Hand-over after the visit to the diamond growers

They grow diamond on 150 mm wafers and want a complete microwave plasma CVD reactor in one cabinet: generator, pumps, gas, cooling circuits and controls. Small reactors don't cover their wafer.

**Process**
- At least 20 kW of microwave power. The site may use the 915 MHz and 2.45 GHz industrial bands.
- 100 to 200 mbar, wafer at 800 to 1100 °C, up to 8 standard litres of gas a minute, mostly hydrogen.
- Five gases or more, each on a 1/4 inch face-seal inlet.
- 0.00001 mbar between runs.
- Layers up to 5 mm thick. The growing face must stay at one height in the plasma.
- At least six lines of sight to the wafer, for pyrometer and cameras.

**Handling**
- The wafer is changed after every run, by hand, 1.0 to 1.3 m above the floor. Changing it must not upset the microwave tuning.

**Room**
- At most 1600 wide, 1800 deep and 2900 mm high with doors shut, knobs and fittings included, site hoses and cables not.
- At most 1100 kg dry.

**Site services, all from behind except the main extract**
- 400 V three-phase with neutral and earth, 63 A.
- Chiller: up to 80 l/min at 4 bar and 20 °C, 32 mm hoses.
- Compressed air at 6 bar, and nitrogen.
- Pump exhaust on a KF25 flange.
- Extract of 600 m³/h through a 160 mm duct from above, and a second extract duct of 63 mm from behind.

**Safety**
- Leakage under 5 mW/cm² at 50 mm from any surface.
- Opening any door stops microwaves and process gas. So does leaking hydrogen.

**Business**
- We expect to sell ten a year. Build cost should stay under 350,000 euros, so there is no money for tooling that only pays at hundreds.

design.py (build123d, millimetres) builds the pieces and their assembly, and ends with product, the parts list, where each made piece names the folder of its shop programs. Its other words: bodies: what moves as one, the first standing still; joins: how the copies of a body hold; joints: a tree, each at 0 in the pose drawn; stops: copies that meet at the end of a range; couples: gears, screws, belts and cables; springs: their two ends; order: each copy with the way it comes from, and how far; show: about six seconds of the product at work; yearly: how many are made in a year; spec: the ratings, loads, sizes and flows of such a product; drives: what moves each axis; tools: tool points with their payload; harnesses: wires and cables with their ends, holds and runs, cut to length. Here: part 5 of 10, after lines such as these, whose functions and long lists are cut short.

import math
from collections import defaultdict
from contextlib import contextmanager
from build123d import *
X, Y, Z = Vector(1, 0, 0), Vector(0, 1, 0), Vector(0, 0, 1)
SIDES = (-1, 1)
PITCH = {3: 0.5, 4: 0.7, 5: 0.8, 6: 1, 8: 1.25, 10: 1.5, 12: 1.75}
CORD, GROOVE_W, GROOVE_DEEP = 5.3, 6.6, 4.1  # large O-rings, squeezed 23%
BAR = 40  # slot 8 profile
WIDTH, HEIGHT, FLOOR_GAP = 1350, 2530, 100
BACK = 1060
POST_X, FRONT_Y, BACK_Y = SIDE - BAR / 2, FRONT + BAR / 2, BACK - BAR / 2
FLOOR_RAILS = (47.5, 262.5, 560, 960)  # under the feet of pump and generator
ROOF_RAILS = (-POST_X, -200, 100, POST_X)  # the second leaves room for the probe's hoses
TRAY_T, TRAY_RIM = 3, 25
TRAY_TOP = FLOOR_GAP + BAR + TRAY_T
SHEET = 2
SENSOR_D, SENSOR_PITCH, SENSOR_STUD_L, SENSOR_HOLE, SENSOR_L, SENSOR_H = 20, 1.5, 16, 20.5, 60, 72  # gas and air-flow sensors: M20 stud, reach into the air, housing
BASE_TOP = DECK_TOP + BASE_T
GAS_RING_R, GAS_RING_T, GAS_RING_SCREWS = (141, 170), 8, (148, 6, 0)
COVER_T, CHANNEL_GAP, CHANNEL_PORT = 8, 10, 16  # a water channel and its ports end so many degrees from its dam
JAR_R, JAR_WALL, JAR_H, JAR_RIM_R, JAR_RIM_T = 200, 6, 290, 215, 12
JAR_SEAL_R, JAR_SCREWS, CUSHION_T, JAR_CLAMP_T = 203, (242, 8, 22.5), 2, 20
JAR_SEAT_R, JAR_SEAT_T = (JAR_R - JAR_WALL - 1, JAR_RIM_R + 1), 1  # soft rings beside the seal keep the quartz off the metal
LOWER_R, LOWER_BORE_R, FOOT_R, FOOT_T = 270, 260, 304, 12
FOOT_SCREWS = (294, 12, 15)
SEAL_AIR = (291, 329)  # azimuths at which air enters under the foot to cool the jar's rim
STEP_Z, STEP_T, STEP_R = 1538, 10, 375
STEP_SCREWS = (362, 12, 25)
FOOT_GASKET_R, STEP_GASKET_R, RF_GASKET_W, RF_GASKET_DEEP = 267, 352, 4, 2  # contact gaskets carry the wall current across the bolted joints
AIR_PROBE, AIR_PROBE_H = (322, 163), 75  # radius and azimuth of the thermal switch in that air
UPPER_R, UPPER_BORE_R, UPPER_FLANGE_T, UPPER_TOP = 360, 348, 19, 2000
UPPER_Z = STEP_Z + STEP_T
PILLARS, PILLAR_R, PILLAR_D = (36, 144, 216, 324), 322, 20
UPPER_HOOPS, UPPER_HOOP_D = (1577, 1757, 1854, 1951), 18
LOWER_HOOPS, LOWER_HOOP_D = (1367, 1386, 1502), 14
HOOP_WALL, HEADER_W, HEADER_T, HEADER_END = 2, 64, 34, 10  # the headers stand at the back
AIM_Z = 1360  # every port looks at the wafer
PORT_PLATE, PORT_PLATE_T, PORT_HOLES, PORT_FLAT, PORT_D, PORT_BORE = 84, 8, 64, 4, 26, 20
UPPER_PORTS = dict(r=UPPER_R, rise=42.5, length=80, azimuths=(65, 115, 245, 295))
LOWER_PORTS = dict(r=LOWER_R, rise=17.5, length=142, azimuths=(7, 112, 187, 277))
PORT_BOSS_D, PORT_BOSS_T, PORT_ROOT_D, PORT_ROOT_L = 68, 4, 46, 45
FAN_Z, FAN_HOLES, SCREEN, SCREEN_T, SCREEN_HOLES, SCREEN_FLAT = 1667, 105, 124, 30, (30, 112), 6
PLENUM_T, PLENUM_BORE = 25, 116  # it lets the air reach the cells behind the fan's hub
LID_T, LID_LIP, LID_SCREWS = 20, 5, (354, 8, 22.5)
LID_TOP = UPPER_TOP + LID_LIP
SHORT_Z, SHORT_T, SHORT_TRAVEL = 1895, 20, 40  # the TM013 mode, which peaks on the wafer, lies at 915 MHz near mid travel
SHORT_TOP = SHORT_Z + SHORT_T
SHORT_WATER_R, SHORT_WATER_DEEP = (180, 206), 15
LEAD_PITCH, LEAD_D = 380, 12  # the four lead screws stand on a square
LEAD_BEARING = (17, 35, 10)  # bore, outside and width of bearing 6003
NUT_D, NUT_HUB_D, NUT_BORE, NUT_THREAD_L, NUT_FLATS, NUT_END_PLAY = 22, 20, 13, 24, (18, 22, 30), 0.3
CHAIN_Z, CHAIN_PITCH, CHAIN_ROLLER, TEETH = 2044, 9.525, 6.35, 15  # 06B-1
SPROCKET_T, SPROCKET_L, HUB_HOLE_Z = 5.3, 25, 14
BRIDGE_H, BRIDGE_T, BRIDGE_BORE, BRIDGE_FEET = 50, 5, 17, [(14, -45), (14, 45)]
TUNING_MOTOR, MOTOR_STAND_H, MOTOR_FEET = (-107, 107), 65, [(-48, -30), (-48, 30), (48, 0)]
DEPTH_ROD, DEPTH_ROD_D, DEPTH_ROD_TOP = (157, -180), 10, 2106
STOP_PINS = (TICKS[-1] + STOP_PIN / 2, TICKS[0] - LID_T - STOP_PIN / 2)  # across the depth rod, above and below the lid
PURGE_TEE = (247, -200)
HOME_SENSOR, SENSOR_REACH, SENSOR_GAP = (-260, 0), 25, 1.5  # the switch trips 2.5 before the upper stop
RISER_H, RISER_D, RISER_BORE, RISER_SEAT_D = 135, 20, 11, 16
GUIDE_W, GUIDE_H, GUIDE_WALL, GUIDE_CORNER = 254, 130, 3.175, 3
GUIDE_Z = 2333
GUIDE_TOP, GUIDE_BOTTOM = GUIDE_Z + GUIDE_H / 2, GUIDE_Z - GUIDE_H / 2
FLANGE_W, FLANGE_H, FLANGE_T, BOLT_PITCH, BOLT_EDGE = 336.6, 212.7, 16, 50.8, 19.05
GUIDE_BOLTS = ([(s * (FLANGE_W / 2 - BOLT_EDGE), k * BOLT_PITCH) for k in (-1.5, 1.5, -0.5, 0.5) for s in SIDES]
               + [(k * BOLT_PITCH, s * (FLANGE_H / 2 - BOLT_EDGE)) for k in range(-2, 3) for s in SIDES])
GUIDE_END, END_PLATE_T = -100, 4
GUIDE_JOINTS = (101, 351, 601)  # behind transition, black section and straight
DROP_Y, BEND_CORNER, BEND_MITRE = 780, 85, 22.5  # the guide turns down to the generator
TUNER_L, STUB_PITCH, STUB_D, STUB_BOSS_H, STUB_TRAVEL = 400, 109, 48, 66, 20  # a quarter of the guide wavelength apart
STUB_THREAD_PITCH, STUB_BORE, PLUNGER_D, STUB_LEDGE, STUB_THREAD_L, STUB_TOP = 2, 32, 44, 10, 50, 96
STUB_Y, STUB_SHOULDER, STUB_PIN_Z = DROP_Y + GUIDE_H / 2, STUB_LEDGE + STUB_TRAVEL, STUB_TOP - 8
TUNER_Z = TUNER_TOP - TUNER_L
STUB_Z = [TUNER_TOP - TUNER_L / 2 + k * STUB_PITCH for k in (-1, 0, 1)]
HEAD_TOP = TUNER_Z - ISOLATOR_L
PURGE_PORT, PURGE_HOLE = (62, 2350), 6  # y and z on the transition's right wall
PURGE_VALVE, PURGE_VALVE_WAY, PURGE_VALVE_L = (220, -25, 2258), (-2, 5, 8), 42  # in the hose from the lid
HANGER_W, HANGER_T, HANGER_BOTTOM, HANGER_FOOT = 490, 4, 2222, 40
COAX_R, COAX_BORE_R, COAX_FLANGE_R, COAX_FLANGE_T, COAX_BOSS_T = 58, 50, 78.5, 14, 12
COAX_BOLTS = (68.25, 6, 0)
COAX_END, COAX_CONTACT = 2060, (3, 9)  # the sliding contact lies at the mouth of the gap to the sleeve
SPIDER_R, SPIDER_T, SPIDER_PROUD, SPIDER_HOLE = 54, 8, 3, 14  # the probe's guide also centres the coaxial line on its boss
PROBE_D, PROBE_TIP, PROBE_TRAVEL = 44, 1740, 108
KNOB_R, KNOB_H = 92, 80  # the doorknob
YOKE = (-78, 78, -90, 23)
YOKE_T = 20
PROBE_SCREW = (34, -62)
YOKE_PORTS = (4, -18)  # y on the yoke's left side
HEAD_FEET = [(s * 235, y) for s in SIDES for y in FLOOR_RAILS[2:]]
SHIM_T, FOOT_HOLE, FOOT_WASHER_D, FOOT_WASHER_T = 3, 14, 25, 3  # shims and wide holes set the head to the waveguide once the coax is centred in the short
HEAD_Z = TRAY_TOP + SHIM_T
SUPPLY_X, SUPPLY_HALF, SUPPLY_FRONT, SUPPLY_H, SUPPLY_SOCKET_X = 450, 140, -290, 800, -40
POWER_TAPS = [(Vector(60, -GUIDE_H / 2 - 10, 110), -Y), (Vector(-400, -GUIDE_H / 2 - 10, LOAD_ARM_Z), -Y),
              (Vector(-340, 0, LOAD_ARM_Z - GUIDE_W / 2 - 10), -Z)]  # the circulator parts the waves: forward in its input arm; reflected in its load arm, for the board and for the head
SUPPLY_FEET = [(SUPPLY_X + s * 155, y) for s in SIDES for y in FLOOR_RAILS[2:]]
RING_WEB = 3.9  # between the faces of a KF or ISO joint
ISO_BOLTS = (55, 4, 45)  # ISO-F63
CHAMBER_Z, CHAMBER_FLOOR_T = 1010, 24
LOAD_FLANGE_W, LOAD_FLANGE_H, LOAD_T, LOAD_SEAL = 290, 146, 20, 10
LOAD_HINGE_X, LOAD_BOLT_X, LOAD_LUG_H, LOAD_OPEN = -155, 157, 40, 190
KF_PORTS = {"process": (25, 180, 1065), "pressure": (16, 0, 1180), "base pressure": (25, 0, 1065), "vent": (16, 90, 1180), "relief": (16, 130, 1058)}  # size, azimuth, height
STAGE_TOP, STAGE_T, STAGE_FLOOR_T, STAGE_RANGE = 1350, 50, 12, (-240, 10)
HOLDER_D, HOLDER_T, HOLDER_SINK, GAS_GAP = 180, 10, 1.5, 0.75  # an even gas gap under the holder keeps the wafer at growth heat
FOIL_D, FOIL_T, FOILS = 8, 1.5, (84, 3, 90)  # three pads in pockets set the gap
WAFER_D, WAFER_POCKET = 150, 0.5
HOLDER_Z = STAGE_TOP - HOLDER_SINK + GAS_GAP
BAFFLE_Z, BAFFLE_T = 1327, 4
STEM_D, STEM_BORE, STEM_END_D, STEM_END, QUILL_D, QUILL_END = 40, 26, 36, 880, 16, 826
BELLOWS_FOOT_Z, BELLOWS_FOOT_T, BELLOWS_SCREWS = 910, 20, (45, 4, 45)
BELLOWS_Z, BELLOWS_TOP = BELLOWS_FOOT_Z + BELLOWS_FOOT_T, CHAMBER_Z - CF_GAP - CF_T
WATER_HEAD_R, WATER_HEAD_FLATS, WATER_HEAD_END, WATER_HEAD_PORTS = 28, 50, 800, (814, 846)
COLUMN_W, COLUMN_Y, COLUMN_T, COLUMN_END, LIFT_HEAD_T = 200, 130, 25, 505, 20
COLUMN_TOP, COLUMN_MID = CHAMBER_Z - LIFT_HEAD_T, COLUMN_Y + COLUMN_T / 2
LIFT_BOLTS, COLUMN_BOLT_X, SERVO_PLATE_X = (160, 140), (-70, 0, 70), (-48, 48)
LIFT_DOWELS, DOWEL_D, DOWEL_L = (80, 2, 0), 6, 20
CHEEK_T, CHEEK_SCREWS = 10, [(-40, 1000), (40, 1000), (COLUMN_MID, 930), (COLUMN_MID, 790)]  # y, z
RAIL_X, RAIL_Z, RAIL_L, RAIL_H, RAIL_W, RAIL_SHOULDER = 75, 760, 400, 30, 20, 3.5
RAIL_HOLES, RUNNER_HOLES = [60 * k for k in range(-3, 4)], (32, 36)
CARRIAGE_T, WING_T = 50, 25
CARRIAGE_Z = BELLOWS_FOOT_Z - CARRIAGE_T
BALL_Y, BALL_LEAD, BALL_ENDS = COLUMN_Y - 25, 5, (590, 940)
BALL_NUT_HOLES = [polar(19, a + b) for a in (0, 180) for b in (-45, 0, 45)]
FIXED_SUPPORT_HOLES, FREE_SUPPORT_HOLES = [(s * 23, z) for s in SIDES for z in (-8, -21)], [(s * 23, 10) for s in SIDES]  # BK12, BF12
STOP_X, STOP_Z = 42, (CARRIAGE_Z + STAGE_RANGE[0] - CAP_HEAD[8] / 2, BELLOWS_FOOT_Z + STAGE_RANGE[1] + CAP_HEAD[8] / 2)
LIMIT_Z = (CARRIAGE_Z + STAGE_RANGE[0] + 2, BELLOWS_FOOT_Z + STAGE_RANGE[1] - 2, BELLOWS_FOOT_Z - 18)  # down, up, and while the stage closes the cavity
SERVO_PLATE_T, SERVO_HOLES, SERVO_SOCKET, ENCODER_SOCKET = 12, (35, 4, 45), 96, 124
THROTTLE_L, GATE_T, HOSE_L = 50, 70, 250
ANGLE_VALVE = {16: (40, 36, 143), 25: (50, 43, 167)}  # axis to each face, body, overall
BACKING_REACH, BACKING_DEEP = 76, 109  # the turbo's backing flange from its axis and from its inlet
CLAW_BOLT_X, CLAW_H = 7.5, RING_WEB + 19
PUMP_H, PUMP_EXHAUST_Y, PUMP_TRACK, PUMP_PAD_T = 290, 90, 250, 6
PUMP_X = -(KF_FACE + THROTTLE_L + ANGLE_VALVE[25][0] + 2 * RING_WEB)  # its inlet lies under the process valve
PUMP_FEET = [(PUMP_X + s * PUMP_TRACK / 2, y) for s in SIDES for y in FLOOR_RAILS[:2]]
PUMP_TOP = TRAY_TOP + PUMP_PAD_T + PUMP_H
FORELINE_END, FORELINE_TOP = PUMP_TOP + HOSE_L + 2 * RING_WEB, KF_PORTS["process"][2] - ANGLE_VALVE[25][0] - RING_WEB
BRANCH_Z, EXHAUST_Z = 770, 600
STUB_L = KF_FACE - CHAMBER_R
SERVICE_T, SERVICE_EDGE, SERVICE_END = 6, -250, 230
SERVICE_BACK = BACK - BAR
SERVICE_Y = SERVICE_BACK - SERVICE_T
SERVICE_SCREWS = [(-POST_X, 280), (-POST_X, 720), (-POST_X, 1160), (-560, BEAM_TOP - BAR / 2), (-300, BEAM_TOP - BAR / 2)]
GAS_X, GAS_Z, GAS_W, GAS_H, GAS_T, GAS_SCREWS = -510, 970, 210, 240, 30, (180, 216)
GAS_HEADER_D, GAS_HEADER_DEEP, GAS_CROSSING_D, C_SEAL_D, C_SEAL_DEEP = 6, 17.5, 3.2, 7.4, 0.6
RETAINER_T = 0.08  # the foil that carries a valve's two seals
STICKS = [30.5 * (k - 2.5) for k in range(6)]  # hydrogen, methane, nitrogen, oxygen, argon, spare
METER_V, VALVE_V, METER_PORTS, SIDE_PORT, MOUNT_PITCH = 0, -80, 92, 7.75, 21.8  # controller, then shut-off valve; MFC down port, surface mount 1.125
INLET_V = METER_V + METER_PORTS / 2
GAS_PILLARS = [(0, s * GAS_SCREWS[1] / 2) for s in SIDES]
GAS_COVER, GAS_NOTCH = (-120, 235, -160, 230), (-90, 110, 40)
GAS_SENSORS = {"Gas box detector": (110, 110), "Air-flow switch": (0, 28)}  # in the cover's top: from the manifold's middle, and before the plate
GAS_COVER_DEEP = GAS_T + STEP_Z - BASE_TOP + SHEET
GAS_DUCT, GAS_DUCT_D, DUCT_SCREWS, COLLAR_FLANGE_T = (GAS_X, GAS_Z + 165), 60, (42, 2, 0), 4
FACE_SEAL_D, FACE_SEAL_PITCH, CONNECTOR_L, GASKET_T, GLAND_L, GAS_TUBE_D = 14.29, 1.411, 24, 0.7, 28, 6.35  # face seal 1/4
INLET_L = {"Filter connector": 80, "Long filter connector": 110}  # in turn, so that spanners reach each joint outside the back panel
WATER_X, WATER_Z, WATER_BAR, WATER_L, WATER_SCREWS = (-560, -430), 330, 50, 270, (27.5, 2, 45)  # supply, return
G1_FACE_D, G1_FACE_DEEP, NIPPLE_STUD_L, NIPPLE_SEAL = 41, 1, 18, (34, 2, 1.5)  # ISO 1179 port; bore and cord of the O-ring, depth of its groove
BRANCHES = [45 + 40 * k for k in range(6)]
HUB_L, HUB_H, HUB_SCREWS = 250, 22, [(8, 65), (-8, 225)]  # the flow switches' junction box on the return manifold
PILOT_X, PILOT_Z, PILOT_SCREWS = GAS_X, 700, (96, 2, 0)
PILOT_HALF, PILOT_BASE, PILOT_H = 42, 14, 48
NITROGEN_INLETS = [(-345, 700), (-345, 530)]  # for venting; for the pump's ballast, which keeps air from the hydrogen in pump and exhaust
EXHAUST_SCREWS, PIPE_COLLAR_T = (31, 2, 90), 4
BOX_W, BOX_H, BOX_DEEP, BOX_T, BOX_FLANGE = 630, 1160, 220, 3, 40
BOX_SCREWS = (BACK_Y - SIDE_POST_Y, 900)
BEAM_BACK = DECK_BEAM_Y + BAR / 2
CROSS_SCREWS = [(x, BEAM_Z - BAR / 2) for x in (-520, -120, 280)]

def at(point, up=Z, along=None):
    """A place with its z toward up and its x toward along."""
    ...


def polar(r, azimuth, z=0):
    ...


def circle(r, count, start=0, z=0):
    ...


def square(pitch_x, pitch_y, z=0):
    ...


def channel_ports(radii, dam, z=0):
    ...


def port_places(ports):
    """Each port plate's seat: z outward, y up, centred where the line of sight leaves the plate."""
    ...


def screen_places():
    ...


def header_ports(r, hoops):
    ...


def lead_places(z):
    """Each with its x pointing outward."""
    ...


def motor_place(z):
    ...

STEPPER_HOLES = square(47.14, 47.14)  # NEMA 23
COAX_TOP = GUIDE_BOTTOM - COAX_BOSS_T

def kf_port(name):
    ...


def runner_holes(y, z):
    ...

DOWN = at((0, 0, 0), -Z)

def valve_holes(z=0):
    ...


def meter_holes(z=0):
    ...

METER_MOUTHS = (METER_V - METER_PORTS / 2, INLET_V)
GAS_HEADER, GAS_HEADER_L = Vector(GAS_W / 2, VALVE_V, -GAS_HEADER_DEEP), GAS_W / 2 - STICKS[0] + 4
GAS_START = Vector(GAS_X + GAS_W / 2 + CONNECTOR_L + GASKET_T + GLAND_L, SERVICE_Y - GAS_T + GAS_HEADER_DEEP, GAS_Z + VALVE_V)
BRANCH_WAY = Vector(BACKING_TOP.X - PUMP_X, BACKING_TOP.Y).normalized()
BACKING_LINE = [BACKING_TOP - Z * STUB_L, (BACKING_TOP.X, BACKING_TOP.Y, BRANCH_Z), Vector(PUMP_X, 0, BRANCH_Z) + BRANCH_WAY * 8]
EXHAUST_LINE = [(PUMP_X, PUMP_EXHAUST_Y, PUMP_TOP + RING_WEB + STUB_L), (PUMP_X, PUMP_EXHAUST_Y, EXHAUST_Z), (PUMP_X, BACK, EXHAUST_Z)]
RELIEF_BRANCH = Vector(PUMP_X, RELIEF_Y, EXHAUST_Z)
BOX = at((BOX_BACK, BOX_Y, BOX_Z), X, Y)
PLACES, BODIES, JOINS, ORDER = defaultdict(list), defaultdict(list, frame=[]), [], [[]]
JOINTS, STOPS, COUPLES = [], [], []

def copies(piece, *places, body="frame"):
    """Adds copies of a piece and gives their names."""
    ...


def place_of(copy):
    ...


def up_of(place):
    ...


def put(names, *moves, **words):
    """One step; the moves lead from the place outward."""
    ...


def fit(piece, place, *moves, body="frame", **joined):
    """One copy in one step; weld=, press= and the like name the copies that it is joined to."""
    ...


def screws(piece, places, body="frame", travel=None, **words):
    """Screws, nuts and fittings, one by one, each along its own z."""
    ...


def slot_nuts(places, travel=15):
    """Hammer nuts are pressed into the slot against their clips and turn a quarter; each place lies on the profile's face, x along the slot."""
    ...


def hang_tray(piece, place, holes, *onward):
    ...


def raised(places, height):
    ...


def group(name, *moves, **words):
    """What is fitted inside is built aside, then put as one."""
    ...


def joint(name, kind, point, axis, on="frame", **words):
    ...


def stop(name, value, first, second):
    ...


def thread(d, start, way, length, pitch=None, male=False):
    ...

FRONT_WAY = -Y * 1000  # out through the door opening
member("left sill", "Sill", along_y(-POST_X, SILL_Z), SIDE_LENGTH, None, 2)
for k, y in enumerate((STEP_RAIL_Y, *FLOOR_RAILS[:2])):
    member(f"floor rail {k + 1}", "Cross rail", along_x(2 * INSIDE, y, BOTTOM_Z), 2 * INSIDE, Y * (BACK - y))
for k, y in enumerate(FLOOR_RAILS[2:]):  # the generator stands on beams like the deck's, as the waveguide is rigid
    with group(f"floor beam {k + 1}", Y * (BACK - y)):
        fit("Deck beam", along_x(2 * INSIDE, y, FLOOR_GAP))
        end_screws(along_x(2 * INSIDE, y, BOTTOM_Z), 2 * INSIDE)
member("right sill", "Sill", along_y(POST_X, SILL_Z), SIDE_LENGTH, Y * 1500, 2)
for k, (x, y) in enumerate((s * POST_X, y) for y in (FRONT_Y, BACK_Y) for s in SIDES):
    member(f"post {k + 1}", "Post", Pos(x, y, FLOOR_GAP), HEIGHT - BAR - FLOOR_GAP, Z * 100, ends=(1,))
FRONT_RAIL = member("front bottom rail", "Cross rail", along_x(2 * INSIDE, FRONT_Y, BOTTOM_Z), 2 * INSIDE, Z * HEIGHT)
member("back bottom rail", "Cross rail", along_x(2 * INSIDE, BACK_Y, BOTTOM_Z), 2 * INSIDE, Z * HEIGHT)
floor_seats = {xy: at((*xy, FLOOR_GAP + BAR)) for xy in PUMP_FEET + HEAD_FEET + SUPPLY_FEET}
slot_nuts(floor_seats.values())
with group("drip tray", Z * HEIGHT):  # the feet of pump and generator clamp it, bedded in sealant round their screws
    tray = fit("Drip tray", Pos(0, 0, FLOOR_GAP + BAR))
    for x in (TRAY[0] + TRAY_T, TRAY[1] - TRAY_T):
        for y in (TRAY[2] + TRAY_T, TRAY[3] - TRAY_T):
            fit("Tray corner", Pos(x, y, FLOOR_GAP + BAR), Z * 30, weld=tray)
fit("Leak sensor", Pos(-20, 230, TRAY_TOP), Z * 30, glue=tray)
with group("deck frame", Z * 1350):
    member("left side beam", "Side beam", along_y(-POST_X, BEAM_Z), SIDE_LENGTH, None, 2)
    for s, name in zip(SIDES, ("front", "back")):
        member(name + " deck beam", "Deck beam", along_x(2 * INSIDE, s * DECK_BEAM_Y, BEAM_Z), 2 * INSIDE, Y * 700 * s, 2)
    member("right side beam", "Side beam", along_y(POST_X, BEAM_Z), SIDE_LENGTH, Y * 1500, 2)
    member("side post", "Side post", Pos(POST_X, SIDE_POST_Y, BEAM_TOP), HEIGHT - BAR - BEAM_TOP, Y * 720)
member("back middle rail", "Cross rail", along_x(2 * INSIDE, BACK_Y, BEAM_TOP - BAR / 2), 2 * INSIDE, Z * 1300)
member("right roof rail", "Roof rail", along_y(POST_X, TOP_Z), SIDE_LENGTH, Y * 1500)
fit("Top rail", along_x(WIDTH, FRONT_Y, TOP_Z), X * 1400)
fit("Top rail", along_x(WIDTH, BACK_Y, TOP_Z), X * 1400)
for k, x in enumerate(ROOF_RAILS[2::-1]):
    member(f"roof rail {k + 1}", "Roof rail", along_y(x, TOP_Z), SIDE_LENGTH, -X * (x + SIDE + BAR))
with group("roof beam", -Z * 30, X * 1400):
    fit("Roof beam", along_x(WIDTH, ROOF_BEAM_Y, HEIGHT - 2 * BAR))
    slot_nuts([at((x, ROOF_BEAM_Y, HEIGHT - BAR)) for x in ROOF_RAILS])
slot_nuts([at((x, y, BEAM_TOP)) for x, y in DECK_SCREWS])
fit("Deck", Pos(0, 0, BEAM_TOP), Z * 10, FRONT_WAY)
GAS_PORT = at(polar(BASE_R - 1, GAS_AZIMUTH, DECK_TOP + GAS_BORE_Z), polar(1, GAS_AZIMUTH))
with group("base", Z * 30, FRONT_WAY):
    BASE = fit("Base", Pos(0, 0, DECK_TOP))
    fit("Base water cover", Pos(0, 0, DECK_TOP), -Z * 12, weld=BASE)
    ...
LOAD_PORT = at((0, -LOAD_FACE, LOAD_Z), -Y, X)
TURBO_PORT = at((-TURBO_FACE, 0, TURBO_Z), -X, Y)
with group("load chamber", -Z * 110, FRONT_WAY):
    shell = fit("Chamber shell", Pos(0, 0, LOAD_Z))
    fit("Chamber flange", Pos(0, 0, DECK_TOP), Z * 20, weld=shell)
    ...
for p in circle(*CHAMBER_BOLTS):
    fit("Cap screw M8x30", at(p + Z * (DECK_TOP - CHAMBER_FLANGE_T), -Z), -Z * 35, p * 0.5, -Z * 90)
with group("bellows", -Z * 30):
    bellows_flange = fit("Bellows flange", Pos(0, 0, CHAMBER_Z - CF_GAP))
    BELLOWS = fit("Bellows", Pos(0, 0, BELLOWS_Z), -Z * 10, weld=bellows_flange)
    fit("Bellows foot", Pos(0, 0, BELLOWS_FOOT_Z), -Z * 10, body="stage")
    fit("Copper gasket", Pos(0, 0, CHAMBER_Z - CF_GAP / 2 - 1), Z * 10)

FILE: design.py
SPINDLE, SERVO_FACE = Pos(0, BALL_Y, BALL_ENDS[0]), Pos(0, BALL_Y, COLUMN_END - SERVO_PLATE_T)
with group("lift", -Z * 110, FRONT_WAY):
    fit("Lift column", Pos(0, 0, COLUMN_END))
    rails = [at((s * RAIL_X, COLUMN_Y, RAIL_Z), -Y, X) for s in SIDES]
    put(copies("Guide rail", *rails), -Y * 20)
    screws("Cap screw M5x20", [rail * Pos(0, y, 9) for rail in rails for y in RAIL_HOLES])
    put(copies("Runner", *[rail * Pos(0, CARRIAGE_Z + CARRIAGE_T / 2 - RAIL_Z, 0) for rail in rails], body="stage"), Z * 130)
    carriage = fit("Carriage", Pos(0, 0, CARRIAGE_Z), -Y * 40, body="stage")
    screws("Cap screw M5x30", [at(p, -Y) for p in runner_holes(COLUMN_Y - RAIL_H - WING_T, CARRIAGE_Z + CARRIAGE_T / 2)], "stage")
    ball_screw, ball_nut = put(copies("Ball screw", SPINDLE, body="lift screw") + copies("Ball nut", Pos(0, BALL_Y, CARRIAGE_Z), body="stage"), -Z * 100)
    screws("Cap screw M5x20", [at(p + Vector(0, BALL_Y, CARRIAGE_Z - 10), -Z) for p in BALL_NUT_HOLES], "stage")
    for word, z, way, holes in (("Fixed", BALL_ENDS[0], -Z, FIXED_SUPPORT_HOLES), ("Free", BALL_ENDS[1], Z, FREE_SUPPORT_HOLES)):
        _, race = put(copies(word + " support", Pos(0, BALL_Y, z)) + copies(word + " support race", at((0, BALL_Y, z), way), body="lift screw"), way * 70)
        JOINS.append([race, ball_screw, "press"])
        screws("Cap screw M6x35", [at((x, BALL_Y + 2, z + dz), -Y) for x, dz in holes])
    screws("Spindle nut", [SPINDLE * at((0, 0, -34), -Z)], "lift screw", 30)
    coupling = fit("Coupling", SERVO_FACE * Pos(0, 0, 8), -Z * 20, body="lift screw", clamp=ball_screw)
    fit("Servo plate", SERVO_FACE, -Z * 20)
    screws("Cap screw M6x25", [at((x, COLUMN_MID, COLUMN_END - SERVO_PLATE_T), -Z) for x in SERVO_PLATE_X])
    SERVO = put(copies("Servo case", SERVO_FACE) + copies("Servo shaft", SERVO_FACE * Pos(0, 0, -99.9), body="lift screw"), -Z * 35)
    JOINS.append([coupling, SERVO[1], "clamp"])
    screws("Cap screw M5x16", [SERVO_FACE * at(p, -Z) for p in circle(*SERVO_HOLES, -8)])
    end_stops = screws("Cap screw M8x16", [at((STOP_X, COLUMN_Y, z), -Y) for z in STOP_Z])
    screws("Proximity switch", [at((-STOP_X, COLUMN_Y, z), Y) for z in LIMIT_Z], travel=30)
    lift_head = fit("Lift head", Pos(0, 0, COLUMN_TOP), Z * 10)
    for p in circle(*LIFT_DOWELS, CHAMBER_Z - DOWEL_L / 2):
        fit("Dowel", Pos(p), Z * 15, press=lift_head)
    screws("Cap screw M8x30", [Pos(x, COLUMN_MID, CHAMBER_Z - 8.5) for x in COLUMN_BOLT_X])
    for s in SIDES:
        fit("Lift cheek", at((s * (COLUMN_W + CHEEK_T) / 2 - CHEEK_T / 2, 0, COLUMN_TOP), X, Y), X * 10 * s)
    screws("Cap screw M6x25", [at((s * (COLUMN_W / 2 + CHEEK_T), y, z), X * s) for s in SIDES for y, z in CHEEK_SCREWS])
screws("Cap screw M8x25", [at(p, -Z) for p in square(*LIFT_BOLTS, COLUMN_TOP + 6)], travel=40)
screws("Cap screw M6x35", [at(p, -Z) for p in circle(*BELLOWS_SCREWS, CARRIAGE_Z + 25)], "stage", 65)

# Stage
put(copies("Stem seal", Pos(0, 0, BELLOWS_FOOT_Z + 10), body="stage"), in_place="opened")
with group("stage", Z * 540, FRONT_WAY):
    stem = fit("Stage stem", Pos(0, 0, BELLOWS_Z), body="stage")
    stage_floor = fit("Stage floor", Pos(0, 0, STAGE_TOP - STAGE_T), Z * 20, body="stage", braze=stem)
    posts = [fit("Baffle post", Pos(p), Z * 10, body="stage", braze=stage_floor) for p in circle(55, 3, 90, STAGE_TOP - STAGE_T + STAGE_FLOOR_T)]
    baffle = fit("Stage baffle", Pos(0, 0, BAFFLE_Z), Z * 10, body="stage", braze=posts)
    fit("Stage quill", Pos(0, 0, QUILL_END), Z * 510, body="stage", braze=baffle)
    cap = fit("Stage cap", Pos(0, 0, STAGE_TOP), Z * 40, body="stage", braze=stage_floor)
with group("water head", -Z * 100):
    fit("Water head", Pos(0, 0, BELLOWS_FOOT_Z), body="stage")
    put(copies("Stem seal", Pos(0, 0, BELLOWS_FOOT_Z - 6.5), body="stage"), in_place="opened")
STAGE_WATER = screws("Water fitting", [at((-WATER_HEAD_FLATS / 2, 0, z), -X) for z in WATER_HEAD_PORTS], "stage")
foils = [fit("Holder foil", Pos(p), Z * 10, body="stage", rests=cap) for p in circle(*FOILS, HOLDER_Z - FOIL_T)]
HOLDER = fit("Holder", Pos(0, 0, HOLDER_Z), Z * 10, body="stage", rests=foils)
fit("Wafer", Pos(0, 0, HOLDER_Z + HOLDER_T - WAFER_POCKET), Z * 10, body="stage", rests=HOLDER)
joint("stage", "slide", (0, 0, STAGE_TOP), Z, range=list(STAGE_RANGE))
joint("lift screw", "hinge", SPINDLE.position, Z)
COUPLES.append({"follows": "lift screw", "drive": "stage", "ratio": -360 / BALL_LEAD, "between": [ball_screw, ball_nut], "unit": True})
for end, head in zip(STAGE_RANGE, end_stops):
    stop("stage", end, carriage, head)

# Load door
fit("Load seal", LOAD_PORT, -Y * 30)
load_door = fit("Load door", LOAD_PORT, -Y * 30, body="load door")
hinge_pin = LOAD_PORT * at((LOAD_HINGE_X, -40, LOAD_T / 2), Y)
fit("Hinge pin", hinge_pin, -Z * 85, press=lug)
swing_bolt = fit("Swing bolt", pivot, X * 40, body="swing bolt")
fit("Fork pin", pivot * at((0, -16, 0), Y), Z * 35, press=fork)
bolt_stop = fit("Cross pin", pivot * at((14, -16, -6), Y), Z * 35, press=fork)
star_knob = fit("Star knob", LOAD_PORT * Pos(LOAD_BOLT_X, 0, LOAD_T), -Y * 25, body="star knob")
UNLATCHED = {"star knob": 1800, "swing bolt": 90}
joint("swing bolt", "hinge", pivot.position, Z, range=[0, 90], after={"star knob": UNLATCHED["star knob"]}, holds_by="hand")
joint("star knob", "screw", pivot.position, -Y, "swing bolt", pitch=PITCH[8], range=[0, 17 * 360], comes_out=True)
joint("load door", "hinge", hinge_pin.position, -Z, range=[0, LOAD_OPEN], after={"lower left door": 100, "lower right door": 100, **UNLATCHED}, holds_by="hand")
stop("star knob", 0, star_knob, load_door)
stop("swing bolt", 0, swing_bolt, load_door)
stop("swing bolt", 90, swing_bolt, bolt_stop)
stop("load door", 0, load_door, load_flange)
stop("load door", LOAD_OPEN, load_door, lug)

# Bell jar and cavity
fit("Gas ring", Pos(0, 0, BASE_TOP - GAS_RING_T), Z * 30)
screws("Sunk screw M4x16", [Pos(p) for p in circle(*GAS_RING_SCREWS, BASE_TOP)])
AIM = Pos(0, 0, AIM_Z)


def cool_barrel(word, barrel, r, d, hoops):
    loops = put(copies(word + " hoop", *[Pos(0, 0, z) for z in hoops]), Z * 460)
    header = fit(word + " header", Pos(0, 0, hoops[0]), Y * 40, weld=[barrel, *loops])
    JOINS.extend([loop, barrel, "weld"] for loop in loops)
    return header


def plumb_barrel(r, hoops):
    for s in SIDES:
        fit("Screw plug", Pos(s * HEADER_W / 4, r + 12, hoops[-1] + HEADER_END + 8), Z * 8.5, Y * 120)
    return screws("Water fitting", [at(p, Y) for p in header_ports(r, hoops)])


def fit_ports(word, ports, boss, screw):
    for k, seat in enumerate(AIM * p for p in port_places(ports)):
        sight = seat * Pos(0, 0, PORT_PLATE_T) * Rot(-ports["rise"], 0, 0)
        with group(f"{word.lower()} port {k + 1}", up_of(seat) * 30):
            fit(word + " port tube", sight, up_of(sight) * 20, weld=fit(word + " port plate", seat))
        screws(screw, [seat * Pos(p) for p in square(PORT_HOLES, PORT_HOLES, PORT_PLATE_T - boss)])
        screws("Pyrometer" if boss and k == 1 else "Port cap", raised([sight], ports["length"]))


screws("Pillar", [Pos(polar(PILLAR_R, a, BASE_TOP)) for a in PILLARS], travel=15)
fit("Foot gasket", Pos(0, 0, BASE_TOP - FOOT_T - RF_GASKET_DEEP), Z * 220)
with group("lower barrel", Z * 220, FRONT_WAY):
    LOWER_BARREL = fit("Lower barrel", AIM)
    cool_barrel("Lower", LOWER_BARREL, LOWER_R, LOWER_HOOP_D, LOWER_HOOPS)
    fit("Step ring", Pos(0, 0, STEP_Z), Z * 20, weld=LOWER_BARREL)
    LOWER_WATER = plumb_barrel(LOWER_R, LOWER_HOOPS)
screws("Cap screw M6x16", [Pos(p) for p in circle(*FOOT_SCREWS, BASE_TOP - 6.5)], travel=26)
screws("Sunk screw M6x20", [Pos(polar(PILLAR_R, a, UPPER_Z)) for a in PILLARS])
AIR_SEATS = [at(polar(FOOT_SCREWS[0], a, BASE_TOP), Z, polar(1, a + 60)) for a in SEAL_AIR]
screws("Air fitting", AIR_SEATS[:1])
screws("Air tee", AIR_SEATS[1:])
fit_ports("Lower", LOWER_PORTS, 0, "Button screw M5x16")
screws("Air thermostat", [at(polar(*AIR_PROBE, BASE_TOP), Z, polar(1, AIR_PROBE[1] - 90))])
for piece in ("Inner jar seat", "Outer jar seat"):
    fit(piece, Pos(0, 0, BASE_TOP - JAR_SEAT_T), Z * 220)
fit("Jar seal", Pos(0, 0, BASE_TOP - GROOVE_DEEP), Z * 220)
fit("Bell jar", Pos(0, 0, BASE_TOP), Z * 220, FRONT_WAY)
fit("Jar cushion", Pos(0, 0, BASE_TOP + JAR_RIM_T), Z * 300)
fit("Jar clamp", Pos(0, 0, BASE_TOP), Z * 300, FRONT_WAY)
screws("Cap screw M6x20", [Pos(p) for p in circle(*JAR_SCREWS, BASE_TOP + 10)], travel=220)
fit("Step gasket", Pos(0, 0, UPPER_Z - RF_GASKET_DEEP), Z * 110)
with group("upper barrel", Z * 110, FRONT_WAY):
    UPPER_BARREL = fit("Upper barrel", AIM)
    cool_barrel("Upper", UPPER_BARREL, UPPER_R, UPPER_HOOP_D, UPPER_HOOPS)
    UPPER_WATER = plumb_barrel(UPPER_R, UPPER_HOOPS)
screws("Sunk screw M6x20", [at(p, -Z) for p in circle(*STEP_SCREWS, STEP_Z)])
fit_ports("Upper", UPPER_PORTS, PORT_BOSS_T, "Cap screw M5x12")
for seat in (AIM * p for p in screen_places()):  # both fans blow in: their jets meet over the crown and sweep down the jar to the vents
    fit("Air screen", seat, up_of(seat) * 30)
    screws("Cap screw M5x20", [seat * Pos(p) for p in square(*SCREEN_HOLES, SCREEN_T - 16)])
    fit("Fan plenum", seat * Pos(0, 0, SCREEN_T), up_of(seat) * 30)
    fit("Axial fan", seat * Pos(0, 0, SCREEN_T + PLENUM_T), up_of(seat) * 30)
    screws("Cap screw M4x70", [seat * Pos(p) for p in square(FAN_HOLES, FAN_HOLES, SCREEN_T + PLENUM_T + 38)])

# Lid with the sliding short
LEADS = [f"lead nut {k + 1}" for k in range(4)]
with group("lid", Z * 185, FRONT_WAY):
    LID = fit("Lid", Pos(0, 0, LID_TOP))
    fit("Lid bush", Pos(0, 0, LID_TOP), Z * 28, snap=LID)
    lead_nuts, sprockets = [], []
    for name, place in zip(LEADS, lead_places(LID_TOP)):
        upright = Pos(place.position)
        seat, wheel = upright * Pos(0, 0, -LEAD_BEARING[2]), upright * at((0, 0, CHAIN_Z - LID_TOP), -Z)
        outer, inner = put(copies("Lead bearing outer", seat) + copies("Lead bearing inner", seat, body=name), Z * 12)
        JOINS.append([outer, LID, "press"])
        lead_nuts.append(fit("Lead nut", upright * Rot(0, 0, 90), Z * 25, body=name, press=inner))
        sprockets.append(fit("Sprocket", wheel, Z * 45, body=name))
        screws("Set screw M5x8", [wheel * at((0, NUT_FLATS[0] / 2 + 8, HUB_HOLE_Z), Y)], name)
    with group("short", -Z * 185):
        SHORT = fit("Short", Pos(0, 0, SHORT_Z), body="short")
        cover = fit("Short water cover", Pos(0, 0, SHORT_TOP - COVER_T), Z * 12, body="short", weld=SHORT)
        fit("Short sleeve", Pos(0, 0, SHORT_TOP - 5), Z * 10, body="short", weld=SHORT)
        for p in channel_ports(SHORT_WATER_R, 180, SHORT_TOP):
            fit("Riser", Pos(p), Z * 12, body="short", weld=cover)
        put(copies("Finger strip", Pos(0, 0, SHORT_Z + 3), body="short"), in_place="opened")
        lead_screws = screws("Lead screw", lead_places(SHORT_TOP), "short", 15)
        fit("Switch target", Pos(*HOME_SENSOR, SHORT_TOP), Z * 15, body="short")
        depth_rod = fit("Depth rod", Pos(*DEPTH_ROD, SHORT_TOP), Z * 15, body="short")
        pin_seats = [place_of(depth_rod) * at((0, -10, z), Y) for z in STOP_PINS]
        upper_stop = fit("Stop pin", pin_seats[1], Y * 20, body="short", press=depth_rod)
    lower_stop = fit("Stop pin", pin_seats[0], Y * 20, body="short", press=depth_rod)
    SHORT_WATER = screws("Water fitting", [Pos(p) for p in channel_ports(SHORT_WATER_R, 180, SHORT_TOP + RISER_H)], "short")
    screws("Purge tee", [at((*PURGE_TEE, LID_TOP), Z, polar(1, 60))])
    screws("Proximity switch", [Pos(*HOME_SENSOR, LID_TOP - SENSOR_REACH)], travel=30)
    screws("Bridge standoff", [p * Pos(*f) for p in lead_places(LID_TOP) for f in BRIDGE_FEET])
    screws("Motor standoff", [motor_place(LID_TOP) * Pos(*f) for f in MOTOR_FEET])
    motor_face = at((*TUNING_MOTOR, LID_TOP + MOTOR_STAND_H + BRIDGE_T), -Z, -X)
    with group("tuning motor", Z * 130):
        fit("Stepper plate", motor_place(LID_TOP + MOTOR_STAND_H))
        STEPPER = put(copies("Stepper case", motor_face) + copies("Stepper shaft", motor_face, body="tuning motor"), Z * 25)
        screws("Cap screw M4x10", [Pos(motor_face.position + p + Z * 5) for p in STEPPER_HOLES], travel=85)
        drive_sprocket = fit("Motor sprocket", Pos(*TUNING_MOTOR, CHAIN_Z), -Z * 25, body="tuning motor")
        screws("Set screw M5x12", [at((TUNING_MOTOR[0], TUNING_MOTOR[1] + 15.5, CHAIN_Z + HUB_HOLE_Z), Y)], "tuning motor")
    CHAIN = put(copies("Chain", Pos(0, 0, CHAIN_Z)), in_place="wound")[0]
    put(copies("Bridge", *lead_places(LID_TOP + BRIDGE_H)), Z * 10)
    screws("Sunk screw M5x12", [p * Pos(*f, BRIDGE_T) for p in lead_places(LID_TOP + BRIDGE_H) for f in BRIDGE_FEET])
    screws("Cap screw M5x12", [motor_place(LID_TOP + MOTOR_STAND_H + BRIDGE_T) * Pos(*f) for f in MOTOR_FEET])
screws("Sunk screw M5x16", [Pos(p) for p in circle(*LID_SCREWS, LID_TOP)])
joint("short", "slide", (0, 0, SHORT_Z), Z, range=[-SHORT_TRAVEL, SHORT_TRAVEL])
stop("short", -SHORT_TRAVEL, lower_stop, LID)
stop("short", SHORT_TRAVEL, upper_stop, LID)
for name, place in zip([*LEADS, "tuning motor"], [*lead_places(LID_TOP), motor_face]):
    joint(name, "hinge", place.position, Z)
for name, screw, nut in zip(LEADS, lead_screws, lead_nuts):
    COUPLES.append({"follows": name, "drive": "short", "ratio": -360 / PITCH[LEAD_D], "between": [nut, screw]})
for name, sprocket in zip([*LEADS[1:], "tuning motor"], [*sprockets[1:], drive_sprocket]):
    COUPLES.append({"follows": name, "drive": LEADS[0], "between": [sprocket, sprockets[0]], "belt": CHAIN, "crossed": sprocket == drive_sprocket})

# Service plate
def connector_threads(tip):
    return [thread(FACE_SEAL_D, (0, 0, 0), -Z, 10, FACE_SEAL_PITCH, True), thread(FACE_SEAL_D, Z * (tip - 4.8), -Z, 10.9, FACE_SEAL_PITCH, True)]


def on_service(x, z, forward=0):
    return at((x, SERVICE_Y - forward, z), -Y, X)


def behind(place, holes=((0, 0, 0),)):
    return [place * at(Vector(hole) - Z * SERVICE_T, -Z) for hole in holes]


def face_seal(connector):
    """Gasket, gland and nut on the connector that is seated there."""
    tip, out = connector * Pos(0, 0, CONNECTOR_L), up_of(connector)
    facing = tip * at(Z * GASKET_T, -Z)
    fit("Face seal gasket", tip, out * 5)
    gland = fit("Gland", facing, out * 5)
    fit("Gland nut", facing, out * 45)
    return gland


WATER_TAPS = []
service_seats = [at((x, SERVICE_BACK, z), -Y, Z if x == -POST_X else X) for x, z in SERVICE_SCREWS]
slot_nuts(service_seats)
with group("service plate", -Y * 110, X * 50, Z * 1100, Y * 700):
    fit("Service plate", on_service(0, 0, -SERVICE_T))
    GAS_FACE = on_service(GAS_X, GAS_Z, GAS_T)
    fit("Gas manifold", GAS_FACE, -Y * 10)
    screws("Cap screw M6x16", behind(on_service(GAS_X, GAS_Z), square(*GAS_SCREWS)))
    inlets = list(zip(STICKS, [*INLET_L] * 3))
    GAS_INLETS = [screws(piece, [GAS_FACE * at((u, INLET_V, -GAS_T), -Z)], travel=20)[0] for u, piece in inlets]
    screws("Inlet cap", [GAS_FACE * at((u, INLET_V, -GAS_T - INLET_L[piece]), -Z) for u, piece in inlets], travel=15)  # until the site's lines are connected
    GAS_OUTLET = GAS_FACE * at(GAS_HEADER, X)
    screws("Gas connector", [GAS_OUTLET])
    put(copies("C-seal", *[GAS_FACE * Pos(u, v, -C_SEAL_DEEP) for u in STICKS for v in METER_MOUTHS]), -Y * 5)
    put(copies("Valve seal", *[GAS_FACE * Pos(u, VALVE_V) for u in STICKS]), -Y * 5)
    for piece, v, z, screw, holes in (("Gas valve", VALVE_V, RETAINER_T, "Cap screw M4x16", valve_holes(8)), ("Flow controller", METER_V, 0, "Cap screw M4x30", meter_holes(24))):
        seats = [GAS_FACE * Pos(u, v, z) for u in STICKS]
        put(copies(piece, *seats), -Y * 10)
        screws(screw, [seat * Pos(hole) for seat in seats for hole in holes])
    screws("Pillar", [GAS_FACE * Pos(*p) for p in GAS_PILLARS], travel=15)
    fit("Duct collar", behind(on_service(*GAS_DUCT))[0], Y * 10)
    screws("Cap screw M5x10", raised(behind(on_service(*GAS_DUCT), circle(*DUCT_SCREWS)), COLLAR_FLANGE_T))
    for x, branch in zip(WATER_X, ("Water fitting", "Flow switch")):
        seat = on_service(x, WATER_Z)
        fit("Water manifold", seat, -Y * 10)
        screws("Cap screw M5x16", behind(seat, circle(*WATER_SCREWS)))
        port = seat * at(Z * G1_FACE_DEEP, -Z)
        fit("Nipple seal", port, Y * 15)
        screws("Water nipple", [port], travel=30)
        WATER_TAPS.append(screws(branch, [seat * at((0, WATER_BAR / 2, z), Y) for z in BRANCHES]))
    HUB = seat * Pos(WATER_BAR / 2, 0, 0)
    fit("Sensor hub", HUB, X * 10)
    screws("Cap screw M4x16", [HUB * at((10, y, z), X) for y, z in HUB_SCREWS], travel=30)
    pilot_seat = on_service(PILOT_X, PILOT_Z)
    fit("Pilot valves", pilot_seat, -Y * 10)
    screws("Cap screw M5x20", [pilot_seat * Pos(p) for p in circle(*PILOT_SCREWS, PILOT_BASE)])
    screws("Purge fitting", [pilot_seat * DOWN])
    screws("Bulkhead fitting", [on_service(*inlet) for inlet in NITROGEN_INLETS], travel=25)
screws("Cap screw M6x16", raised(service_seats, SERVICE_T))
glands = [face_seal(GAS_OUTLET), face_seal(GAS_PORT)]
fit("Gas line", Pos(GAS_START), Z * 400, weld=glands)  # orbital welds, made in place


def fit_sensor(piece, seat, *onward):
    """Through a sheet, with its lock nut behind."""
    sensor = fit(piece, seat, up_of(seat) * (SENSOR_L + 5), *onward)
    fit("Detector nut", seat * at(-Z * SHEET, -Z), -up_of(seat) * SENSOR_L)
    return sensor


with group("gas cover", -Y * 220, -Z * 80, -X * 450):
    fit("Gas cover", on_service(GAS_X, GAS_Z, GAS_COVER_DEEP) * DOWN)
    BOX_SENSORS = [fit_sensor(piece, Pos(GAS_X + u, SERVICE_Y - forward, GAS_Z + GAS_COVER[3])) for piece, (u, forward) in GAS_SENSORS.items()]
screws("Button screw M6x12", [on_service(GAS_X + u, GAS_Z + v, GAS_COVER_DEEP) for u, v in GAS_PILLARS])


# Pumps, valves and gauges
def centre(word, face):
    """Lays ring and seal on a flange, and gives the place of the flange that meets it."""
    put(copies(word + " centring ring", face) + copies(word + " seal", face), up_of(face) * 3)
    return face * Pos(0, 0, RING_WEB)


def clamp_kf(size, face, flanged, *onward):
    for word, side in (("back", 1), ("front", -1)):
        fit(f"KF{size} clamp {word}", face * at(Z * RING_WEB / 2, Z, Y), Plane(face).x_dir * -22 * side, *onward, clamp=flanged)


def couple_kf(size, host, face, piece):
    seat = centre(f"KF{size}", face)
    clamp_kf(size, face, [host, fit(piece, seat, up_of(face) * 10)])
    return seat


def valve_outlet(seat, size):
    return seat * at((0, -ANGLE_VALVE[size][0], ANGLE_VALVE[size][0]), -Y)


for name, piece in (("pressure", "Pressure gauge"), ("base pressure", "Wide-range gauge"), ("vent", "Vent valve"), ("relief", "Burst disc")):
    couple_kf(KF_PORTS[name][0], KF_STUBS[name], kf_port(name), piece)
gate_seat = TURBO_PORT * Pos(0, 0, RING_WEB)
with group("turbo set", -X * 10, -Z * 60, FRONT_WAY):
    fit("Gate valve", gate_seat)
    centre("ISO63", gate_seat * DOWN)
    gate_face = gate_seat * Pos(0, 0, GATE_T)
    turbo_seat = centre("ISO63", gate_face)
    turbo = fit("Turbo pump", turbo_seat, -X * 10)
    for p in circle(*ISO_BOLTS):
        seat = gate_face * at(p, Z, p) * Pos(-CLAW_BOLT_X, 0, 0)
        fit("Claw", seat, -X * 30, clamp=turbo)
        fit("Claw bolt", seat, -X * 37)
    backing_seat = couple_kf(16, turbo, turbo_seat * at((BACKING_REACH, 0, BACKING_DEEP), X, Z), "Backing valve")
    backing_hose = couple_kf(16, "Backing valve-1", valve_outlet(backing_seat, 16), "Backing hose") * Pos(0, 0, HOSE_L)
for p in circle(*ISO_BOLTS, -12):
    fit("Cap screw M8x25", TURBO_PORT * at(p, -Z), X * 27, Y * p.X, -Z * 40)
throttle_seat = couple_kf(25, KF_STUBS["process"], kf_port("process"), "Throttle")

process_outlet = valve_outlet(couple_kf(25, "Throttle-1", throttle_seat * Pos(0, 0, THROTTLE_L), "Process valve"), 25)
foreline_top, backing_top = centre("KF25", process_outlet), centre("KF16", backing_hose)
foreline_end = at((PUMP_X, 0, FORELINE_END), -Z, Y)
with group("foreline", -Z * 10):
    foreline = fit("Foreline", at((PUMP_X, 0, FORELINE_END + STUB_L), Z, BRANCH_WAY))
    process_stub = fit("KF25 stub", foreline_top * DOWN, Z * 10, weld=foreline)
    pump_stub = fit("KF25 stub", foreline_end, -Z * 10, weld=foreline)
    backing_stub = fit("KF16 stub", backing_top * DOWN, Z * 10, weld=fit("Backing line", Pos(BACKING_LINE[0]), BRANCH_WAY * 20, weld=foreline))
clamp_kf(25, process_outlet, ["Process valve-1", process_stub])
clamp_kf(16, backing_hose, ["Backing hose-1", backing_stub])
pump_inlet = couple_kf(25, pump_stub, foreline_end, "Pump hose") * Pos(0, 0, HOSE_L) * Rot(0, 0, 45)
centre("KF25", pump_inlet)
pump = fit("Scroll pump", Pos(PUMP_X, 0, TRAY_TOP + PUMP_PAD_T), -Z * 4, -Y * 200, Z * 40, FRONT_WAY)
for s in SIDES:
    fit("Pump pad", Pos(PUMP_X + s * PUMP_TRACK / 2, sum(FLOOR_RAILS[:2]) / 2, TRAY_TOP), X * 80 * s, Z * 40)
for x, y in PUMP_FEET:
    fit("Cap screw M6x25", Pos(x, y, TRAY_TOP + PUMP_PAD_T + 6), Z * 50, X * math.copysign(30, x - PUMP_X), FRONT_WAY)
clamp_kf(25, pump_inlet, ["Pump hose-1", pump])
pump_outlet = Pos(PUMP_X, PUMP_EXHAUST_Y, PUMP_TOP)
exhaust_seat = centre("KF25", pump_outlet)
with group("exhaust", Z * 3, X * 62):
    exhaust = fit("Exhaust line", Pos(EXHAUST_LINE[0]))
    fit("Pipe collar", on_service(PUMP_X, EXHAUST_Z), Y * 60, weld=exhaust)
    exhaust_stub = fit("KF25 stub", exhaust_seat * DOWN, -Z * 10, weld=exhaust)
    EXHAUST_PORT = fit("KF25 stub", at((PUMP_X, BACK + STUB_L, EXHAUST_Z), Y), Y * 10, weld=exhaust)
    relief_face = Pos(RELIEF_BRANCH + Z * (8 + STUB_L))
    relief_stub = fit("KF16 stub", relief_face, Z * 10, weld=exhaust)
clamp_kf(25, pump_outlet, [pump, exhaust_stub], Y * 110)
couple_kf(16, relief_stub, relief_face, "Hose tail")
screws("Cap screw M5x10", [on_service(PUMP_X, EXHAUST_Z) * Pos(p) for p in circle(*EXHAUST_SCREWS, PIPE_COLLAR_T)])
hang_tray("Cross tray", at((0, BEAM_BACK, 0), Y, X), [(x, -z) for x, z in CROSS_SCREWS], -Z * 60)


# Generator and waveguide
def level_guide(y):
    return at((0, y, GUIDE_Z), Y, -X)


def falling_guide(z):
    return at((0, DROP_Y, z), -Z, -X)


def flanged(tube, start, length, words=("Tapped flange", "Clear flange")):
    tube = fit(tube, start)
    fit(words[0], start, -up_of(start) * 20, weld=tube)
    fit(words[1], start * Pos(0, 0, length - FLANGE_T), up_of(start) * 20, weld=tube)
    return tube


def bolt_guide(face, bolts=GUIDE_BOLTS, screw="Button screw M10x30", **words):
    screws(screw, [face * at((*b, -FLANGE_T), -Z) for b in sorted(bolts, key=lambda b: (abs(b[0]) > GUIDE_W / 2, b[1], -b[0]))], **words)  # broad sides first


head_seats = [floor_seats[xy] for xy in HEAD_FEET]
put(copies("Foot shim", *raised(head_seats, TRAY_T)), Z * 10)
fit("Magnetron head", Pos(0, DROP_Y, HEAD_Z), Z * 25, Y * 600)
screws("Foot screw", raised(head_seats, TRAY_T + SHIM_T + 5 + FOOT_WASHER_T), travel=80)
fit("Power supply", Pos(SUPPLY_X, DROP_Y, TRAY_TOP), Z * 30, Y * 650)
screws("Cap screw M6x16", raised([floor_seats[xy] for xy in SUPPLY_FEET], TRAY_T + 5))
fit("Isolator", Pos(0, DROP_Y, HEAD_TOP), Z * 100, Y * 450)
for u, v in sorted(GUIDE_BOLTS, key=lambda bolt: abs(bolt[0])):
    fit("Button screw M10x30", Pos(u, DROP_Y + v, HEAD_TOP + FLANGE_T), Z * 40, X * (math.copysign(190, u) - u), Z * 70)
*BOARD_PROBES, LOAD_PROBE = screws("Power detector", [Pos(0, DROP_Y, HEAD_TOP) * at(*port) for port in POWER_TAPS], travel=15)
with group("tuner", Y * 500):
    middle = fit("Bend middle", at((0, DROP_Y - BEND_CORNER, GUIDE_Z), Y - Z, -X))
    leg = fit("Bend leg", level_guide(GUIDE_JOINTS[2]), -Y * 20, weld=middle)
    tube = fit("Tuner tube", Pos(0, DROP_Y, TUNER_Z), -Z * 20, weld=middle)
    fit("Tapped flange", level_guide(GUIDE_JOINTS[2]), -Y * 20, weld=leg)
    fit("Clear flange", falling_guide(TUNER_Z + FLANGE_T), -Z * 20, weld=tube)
    stub_seats = [at((0, STUB_Y, z), Y, X) for z in STUB_Z]
    bosses = [fit("Stub boss", seat, Y * 20, weld=tube) for seat in stub_seats]
    for k, (seat, boss) in enumerate(zip(stub_seats, bosses)):
        name = f"stub {k + 1}"
        put(copies("Stub contact spring", seat * Pos(0, 0, 2)), in_place="opened")
        stub = fit("Stub", seat, Y * 95, body=name)
        spindle = fit("Stub spindle", seat, Y * 30, body=name)
        fit("Spindle pin", seat * at((0, -20, STUB_PIN_Z), Y), Z * 45, body=name, press=stub)
        drag = screws("Drag screw", [seat * at((STUB_D / 2 + 12, 0, STUB_BOSS_H - 12), X)], travel=14)[0]
        joint(name, "screw", seat.position, Y, pitch=STUB_THREAD_PITCH, range=[-180 * STUB_TRAVEL, 180 * STUB_TRAVEL], holds_by=[drag, stub])
        stop(name, -180 * STUB_TRAVEL, stub, boss)
        stop(name, 180 * STUB_TRAVEL, spindle, "Upper back panel-1")
bolt_guide(falling_guide(TUNER_Z))
hanger_seats = [at((x, GUIDE_JOINTS[1] + FLANGE_T + HANGER_FOOT - 14, HEIGHT - BAR), -Z, Y) for x in ROOF_RAILS[1:3]]
slot_nuts(hanger_seats)
with group("straight guide", -X * 950):
    flanged("Straight tube", level_guide(GUIDE_JOINTS[1]), GUIDE_JOINTS[2] - GUIDE_JOINTS[1])
    fit("Hanger", level_guide(GUIDE_JOINTS[1] + FLANGE_T), Z * 200)
bolt_guide(level_guide(GUIDE_JOINTS[2]))
screws("Cap screw M6x14", raised(hanger_seats, HANGER_T))
with group("black section", -X * 900):
    flanged("Black tube", level_guide(GUIDE_JOINTS[0]), GUIDE_JOINTS[1] - GUIDE_JOINTS[0], ("Black tapped flange", "Black clear flange"))
bolt_guide(level_guide(GUIDE_JOINTS[1]), GUIDE_BOLTS[4:])
bolt_guide(level_guide(GUIDE_JOINTS[1]), GUIDE_BOLTS[:4], "Button screw M10x50")
screws("Nut M10", [level_guide(GUIDE_JOINTS[1] + FLANGE_T + HANGER_T) * Pos(*b) for b in GUIDE_BOLTS[:4]], travel=16)

# Coaxial feed and probe
with group("coaxial line", Z * 110, FRONT_WAY):
    coax = fit("Coax tube", Pos(0, 0, COAX_TOP))
    coax_contact = put(copies("Sleeve contact spring", Pos(0, 0, COAX_END + COAX_CONTACT[0])), in_place="opened")
sunk_in_sleeve = dict.fromkeys((coax, *coax_contact, fit("Probe guide", Pos(0, 0, COAX_TOP + SPIDER_PROUD - SPIDER_T), Z * 12, press=coax)), [0, 0, -60])
ADJUSTER = Pos(*PROBE_SCREW, GUIDE_TOP)
with group("transition", FRONT_WAY, aside=sunk_in_sleeve):
    tube = fit("Transition tube", level_guide(0))
    doorknob = fit("Doorknob", Pos(0, 0, GUIDE_TOP), Z * 130, weld=tube)
    fit("Clear flange", level_guide(GUIDE_JOINTS[0] - FLANGE_T), Y * 20, weld=tube)
    fit("End plate", level_guide(GUIDE_END), -Y * 10, weld=tube)
    fit("Coax boss", Pos(0, 0, COAX_TOP), -Z * 10, weld=tube)
    purge_seat = at((GUIDE_W / 2, *PURGE_PORT), X)
    fit("Guide boss", purge_seat, X * 10, weld=tube)
    put(copies("Probe contact spring", Pos(0, 0, GUIDE_TOP + 6 - KNOB_H)), in_place="opened")
bolt_guide(level_guide(GUIDE_JOINTS[0]), aside=sunk_in_sleeve)
PURGE_FITTING = screws("Purge fitting", raised([purge_seat], 10))[0]
screws("Cap screw M8x25", [at(p, -Z) for p in circle(*COAX_BOLTS, COAX_TOP - COAX_FLANGE_T)])
probe_screw = fit("Probe screw", ADJUSTER, Z * 150, body="probe knob")
fit("Screw keeper", ADJUSTER, Z * 150)
with group("probe", Z * 800):
    yoke = fit("Yoke", Pos(0, 0, GUIDE_TOP), body="probe")
    fit("Probe quill", Pos(0, 0, PROBE_TIP + 40), -Z * 10, body="probe", solder=yoke)  # the probe's three joints are silver-brazed with a torch
    tube = fit("Probe tube", Pos(0, 0, GUIDE_TOP), -Z * 640, body="probe", solder=yoke)
    fit("Probe tip", Pos(0, 0, PROBE_TIP + PROBE_D / 2), -Z * 10, body="probe", solder=tube)
PROBE_WATER = screws("Water fitting", [at((YOKE[0], y, GUIDE_TOP + YOKE_T / 2), -X) for y in YOKE_PORTS], "probe")
probe_knob = fit("Probe knob", ADJUSTER * Pos(0, 0, YOKE_T + PROBE_TRAVEL), Z * 15, body="probe knob")
fit("Knob pin", ADJUSTER * at((0, -10, YOKE_T + PROBE_TRAVEL + 6), Y), Y * 22, body="probe knob", press=probe_knob)
joint("probe", "slide", (0, 0, GUIDE_TOP), Z, range=[0, PROBE_TRAVEL])
joint("probe knob", "hinge", ADJUSTER.position, -Z, range=[0, 360 * PROBE_TRAVEL / PITCH[8]])
COUPLES.append({"follows": "probe", "drive": "probe knob", "ratio": PITCH[8] / 360, "between": [yoke, probe_screw]})
stop("probe", 0, yoke, doorknob)
stop("probe", PROBE_TRAVEL, yoke, probe_knob)
CHECK_VALVE = at(PURGE_VALVE, PURGE_VALVE_WAY)
fit("Check valve", CHECK_VALVE, -Y * 30)


# Control box
def fit_gland(seat, wall):
    gland = fit("Cable gland", seat, up_of(seat) * 110)
    fit("Gland lock nut", seat * at(-Z * wall, -Z), -up_of(seat) * 15)
    return gland


box_seats = [at((BOX * Pos(p)).position, -X, Z) for p in square(*BOX_SCREWS, BOX_DEEP)]
slot_nuts(box_seats)
